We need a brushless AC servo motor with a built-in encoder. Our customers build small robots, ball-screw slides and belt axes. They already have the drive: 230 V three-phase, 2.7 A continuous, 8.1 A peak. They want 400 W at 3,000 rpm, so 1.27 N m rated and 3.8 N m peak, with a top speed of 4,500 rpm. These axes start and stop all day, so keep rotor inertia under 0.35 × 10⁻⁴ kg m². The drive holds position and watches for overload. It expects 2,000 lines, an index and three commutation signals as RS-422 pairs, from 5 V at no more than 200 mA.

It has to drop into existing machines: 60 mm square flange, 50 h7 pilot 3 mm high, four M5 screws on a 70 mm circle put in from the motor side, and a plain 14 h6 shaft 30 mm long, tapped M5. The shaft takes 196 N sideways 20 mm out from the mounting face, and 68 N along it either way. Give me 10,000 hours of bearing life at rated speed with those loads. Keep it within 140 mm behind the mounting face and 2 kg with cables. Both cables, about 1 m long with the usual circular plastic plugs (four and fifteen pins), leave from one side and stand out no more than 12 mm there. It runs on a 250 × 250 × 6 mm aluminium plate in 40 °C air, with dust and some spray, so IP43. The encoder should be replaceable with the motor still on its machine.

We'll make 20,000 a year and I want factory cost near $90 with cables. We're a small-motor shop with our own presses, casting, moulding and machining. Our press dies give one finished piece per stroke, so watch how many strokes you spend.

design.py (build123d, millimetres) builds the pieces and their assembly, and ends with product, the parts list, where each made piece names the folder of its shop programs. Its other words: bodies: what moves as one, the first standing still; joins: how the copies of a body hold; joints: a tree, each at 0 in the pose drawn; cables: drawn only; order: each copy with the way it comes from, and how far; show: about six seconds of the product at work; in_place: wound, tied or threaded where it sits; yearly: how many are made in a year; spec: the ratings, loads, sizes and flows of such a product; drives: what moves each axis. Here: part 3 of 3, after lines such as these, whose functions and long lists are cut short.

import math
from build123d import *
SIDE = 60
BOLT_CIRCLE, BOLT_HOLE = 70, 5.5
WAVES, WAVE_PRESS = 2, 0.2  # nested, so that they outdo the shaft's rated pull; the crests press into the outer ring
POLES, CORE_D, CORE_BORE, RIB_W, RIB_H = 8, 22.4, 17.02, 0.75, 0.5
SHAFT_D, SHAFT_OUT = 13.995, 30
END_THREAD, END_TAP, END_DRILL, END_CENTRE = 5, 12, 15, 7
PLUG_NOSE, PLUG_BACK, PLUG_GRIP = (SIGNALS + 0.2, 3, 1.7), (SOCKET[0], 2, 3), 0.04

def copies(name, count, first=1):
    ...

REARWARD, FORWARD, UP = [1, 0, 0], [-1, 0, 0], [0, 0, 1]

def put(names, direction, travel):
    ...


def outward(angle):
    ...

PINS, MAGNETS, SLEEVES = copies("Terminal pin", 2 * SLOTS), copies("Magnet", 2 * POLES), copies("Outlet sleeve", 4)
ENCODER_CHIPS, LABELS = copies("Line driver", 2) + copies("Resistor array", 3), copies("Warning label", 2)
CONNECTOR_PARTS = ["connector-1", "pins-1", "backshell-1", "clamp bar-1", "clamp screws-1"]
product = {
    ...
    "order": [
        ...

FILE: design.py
        {"group": "rotor", "steps": [
            {"put": ["Shaft-1"]},
            *[put(name, REARWARD, 100) for name in ("Balancing ring-1", "@rotor core", "Balancing ring-2")],
            *[put(name, outward(360 * i / POLES), 10) for i, name in enumerate(MAGNETS)],
            {"put": ["Rotor band-1"], "in_place": "wound"},
            put(["Front bearing inner ring-1", "Front bearing outer ring-1"], FORWARD, 50)]},
        {"group": "flange", "steps": [{"put": ["Flange-1"]}, put("Shaft shield-1", FORWARD, 5), *[put(name, REARWARD, 20) for name in copies("Wave washer", WAVES)]]},
        # The finished power cable comes with the bracket: its earth lug goes in through gasket and window, and its plug waits outside
        {"group": "rear bracket", "steps": [{"put": ["Rear bracket-1"]}, put("Power gasket-1", UP, 5), *[put(name, FORWARD, 20) for name in ("Earth lug-1", "Lock washer-1", "Earth screw-1")]]},
        {"group": "power outlet", "steps": [{"put": ["Power outlet-1"]}, put(SLEEVES[:2], UP, 12)]},
        {"group": "feedback outlet", "steps": [{"put": ["Feedback outlet-1"]}, put(SLEEVES[2:], UP, 12)]},
        # The finished feedback cable comes with the cover: its plug goes in end first through gasket and bush
        {"group": "cover", "steps": [
            {"put": ["Encoder cover-1"]}, *[put(name, UP, 15) for name in ("Lead bush-1", "Feedback gasket-1", "Grommet-2", "@feedback outlet")], put(copies("Outlet screw", 2, 3), UP, 20)]},
        {"group": "encoder housing", "steps": [{"put": ["Encoder housing-1"]}, put(copies("Detector dowel", 2), REARWARD, 10)]},
        {"group": "detector", "steps": [{"put": ["Detector board-1"]}, put(["Detector array-1", "Mask-1"], REARWARD, 15), put("Board header-1", REARWARD, 15)]},
        # On a keyed spindle under a microscope the disc is shifted until its tracks run true within 0.005, and its index is turned to the keyway; then UV light sets the glue
        {"group": "disc", "steps": [{"put": ["Encoder hub-1"]}, put("Code disc-1", REARWARD, 5)]},
        {"group": "encoder board", "steps": [{"put": ["Encoder board-1"]}, put(["Board socket-1", *ENCODER_CHIPS], REARWARD, 5), put(["LED-1", "Socket strip-1"], FORWARD, 10)]},
        {"put": ["Frame-1"]},
        put("@wound stator", REARWARD, 70),
        {"put": ["Stator resin-1"], "in_place": "poured"},
        put("@rear bracket", REARWARD, 25),
        put(copies("Body screw", 4, 5), REARWARD, 30),
        put(["Rear bearing inner ring-1", "Rear bearing outer ring-1"], REARWARD, 30),
        put("Bearing retainer-1", REARWARD, 20),
        put(copies("Retainer screw", 3), REARWARD, 25),
        *[put(name, UP, 15) for name in ("Phase plug-1", "Grommet-1", "@power outlet")],
        put(copies("Outlet screw", 2), UP, 20),
        # The ram bears on the shaft's drive end, and a tube anvil on the rear inner ring, through the retainer; the frame floats in its guide, so the press's force passes no balls
        put("@rotor", FORWARD, 115),
        put("@flange", FORWARD, 50),
        put(copies("Body screw", 4), FORWARD, 20),
        put("@encoder housing", REARWARD, 20),
        put(copies("Encoder screw", 2), REARWARD, 25),
        put("@detector", REARWARD, 15),
        put(copies("Detector screw", 2), REARWARD, 20),
        put("Shim ring-1", REARWARD, 25),
        {"put": ["Hub key-1"], "path": [[0, 1.5, 0], [20, 0, 0]]},
        put("@disc", REARWARD, 25),
        put("Hub nut-1", REARWARD, 10),
        put("Dust ring-1", REARWARD, 15),
        put("@encoder board", REARWARD, 10),
        put(copies("Board screw", 4), REARWARD, 20),  # now the shaft is spun, and the housing is trimmed in its slots until U, V and W match the back EMF
        put("Cover gasket-1", REARWARD, 30),
        {"put": ["Board plug-1"], "path": [[0, 0, -PLUG_NOSE[1] - 0.5], [15, 0, 0]]},
        put("@cover", REARWARD, 30),
        put(copies("Body screw", 4, 9), REARWARD, 40),
        *[put(name, outward(angle), 20) for name, angle in zip(LABELS, (180, 0))],
        put([f"Feedback {part}" for part in CONNECTOR_PARTS], UP, 70),
        put([f"Power {part}" for part in CONNECTOR_PARTS], UP, 70),
        {"put": copies("Cable tie", 2), "in_place": "tied"},
    ],
    "show": [{"move": {"shaft": 720}, "seconds": 2}, {"move": {"shaft": 630}, "seconds": 0.8}, {"move": {"shaft": 540}, "seconds": 0.8},
             {"move": {"shaft": -720}, "seconds": 2.4, "steady": True}],
    # 1.7 kg with its cables; the shaft's ratings are 196 N across and 68 N along
    "spec": {"grams": 1700, "volts": 230, "watts": 400, "ip": 43, "mates": [["Flange-1", f"PCD {BOLT_CIRCLE}"], ["Shaft-1", f"M{END_THREAD}"]],
             "loads": [{"on": "Shaft-1", "newtons": 196, "way": [0, 0, -1], "at": [-20, 0, SIDE / 2]}, {"on": "Shaft-1", "newtons": 68, "way": REARWARD, "at": [-SHAFT_OUT, 0, SIDE / 2]}]},
}
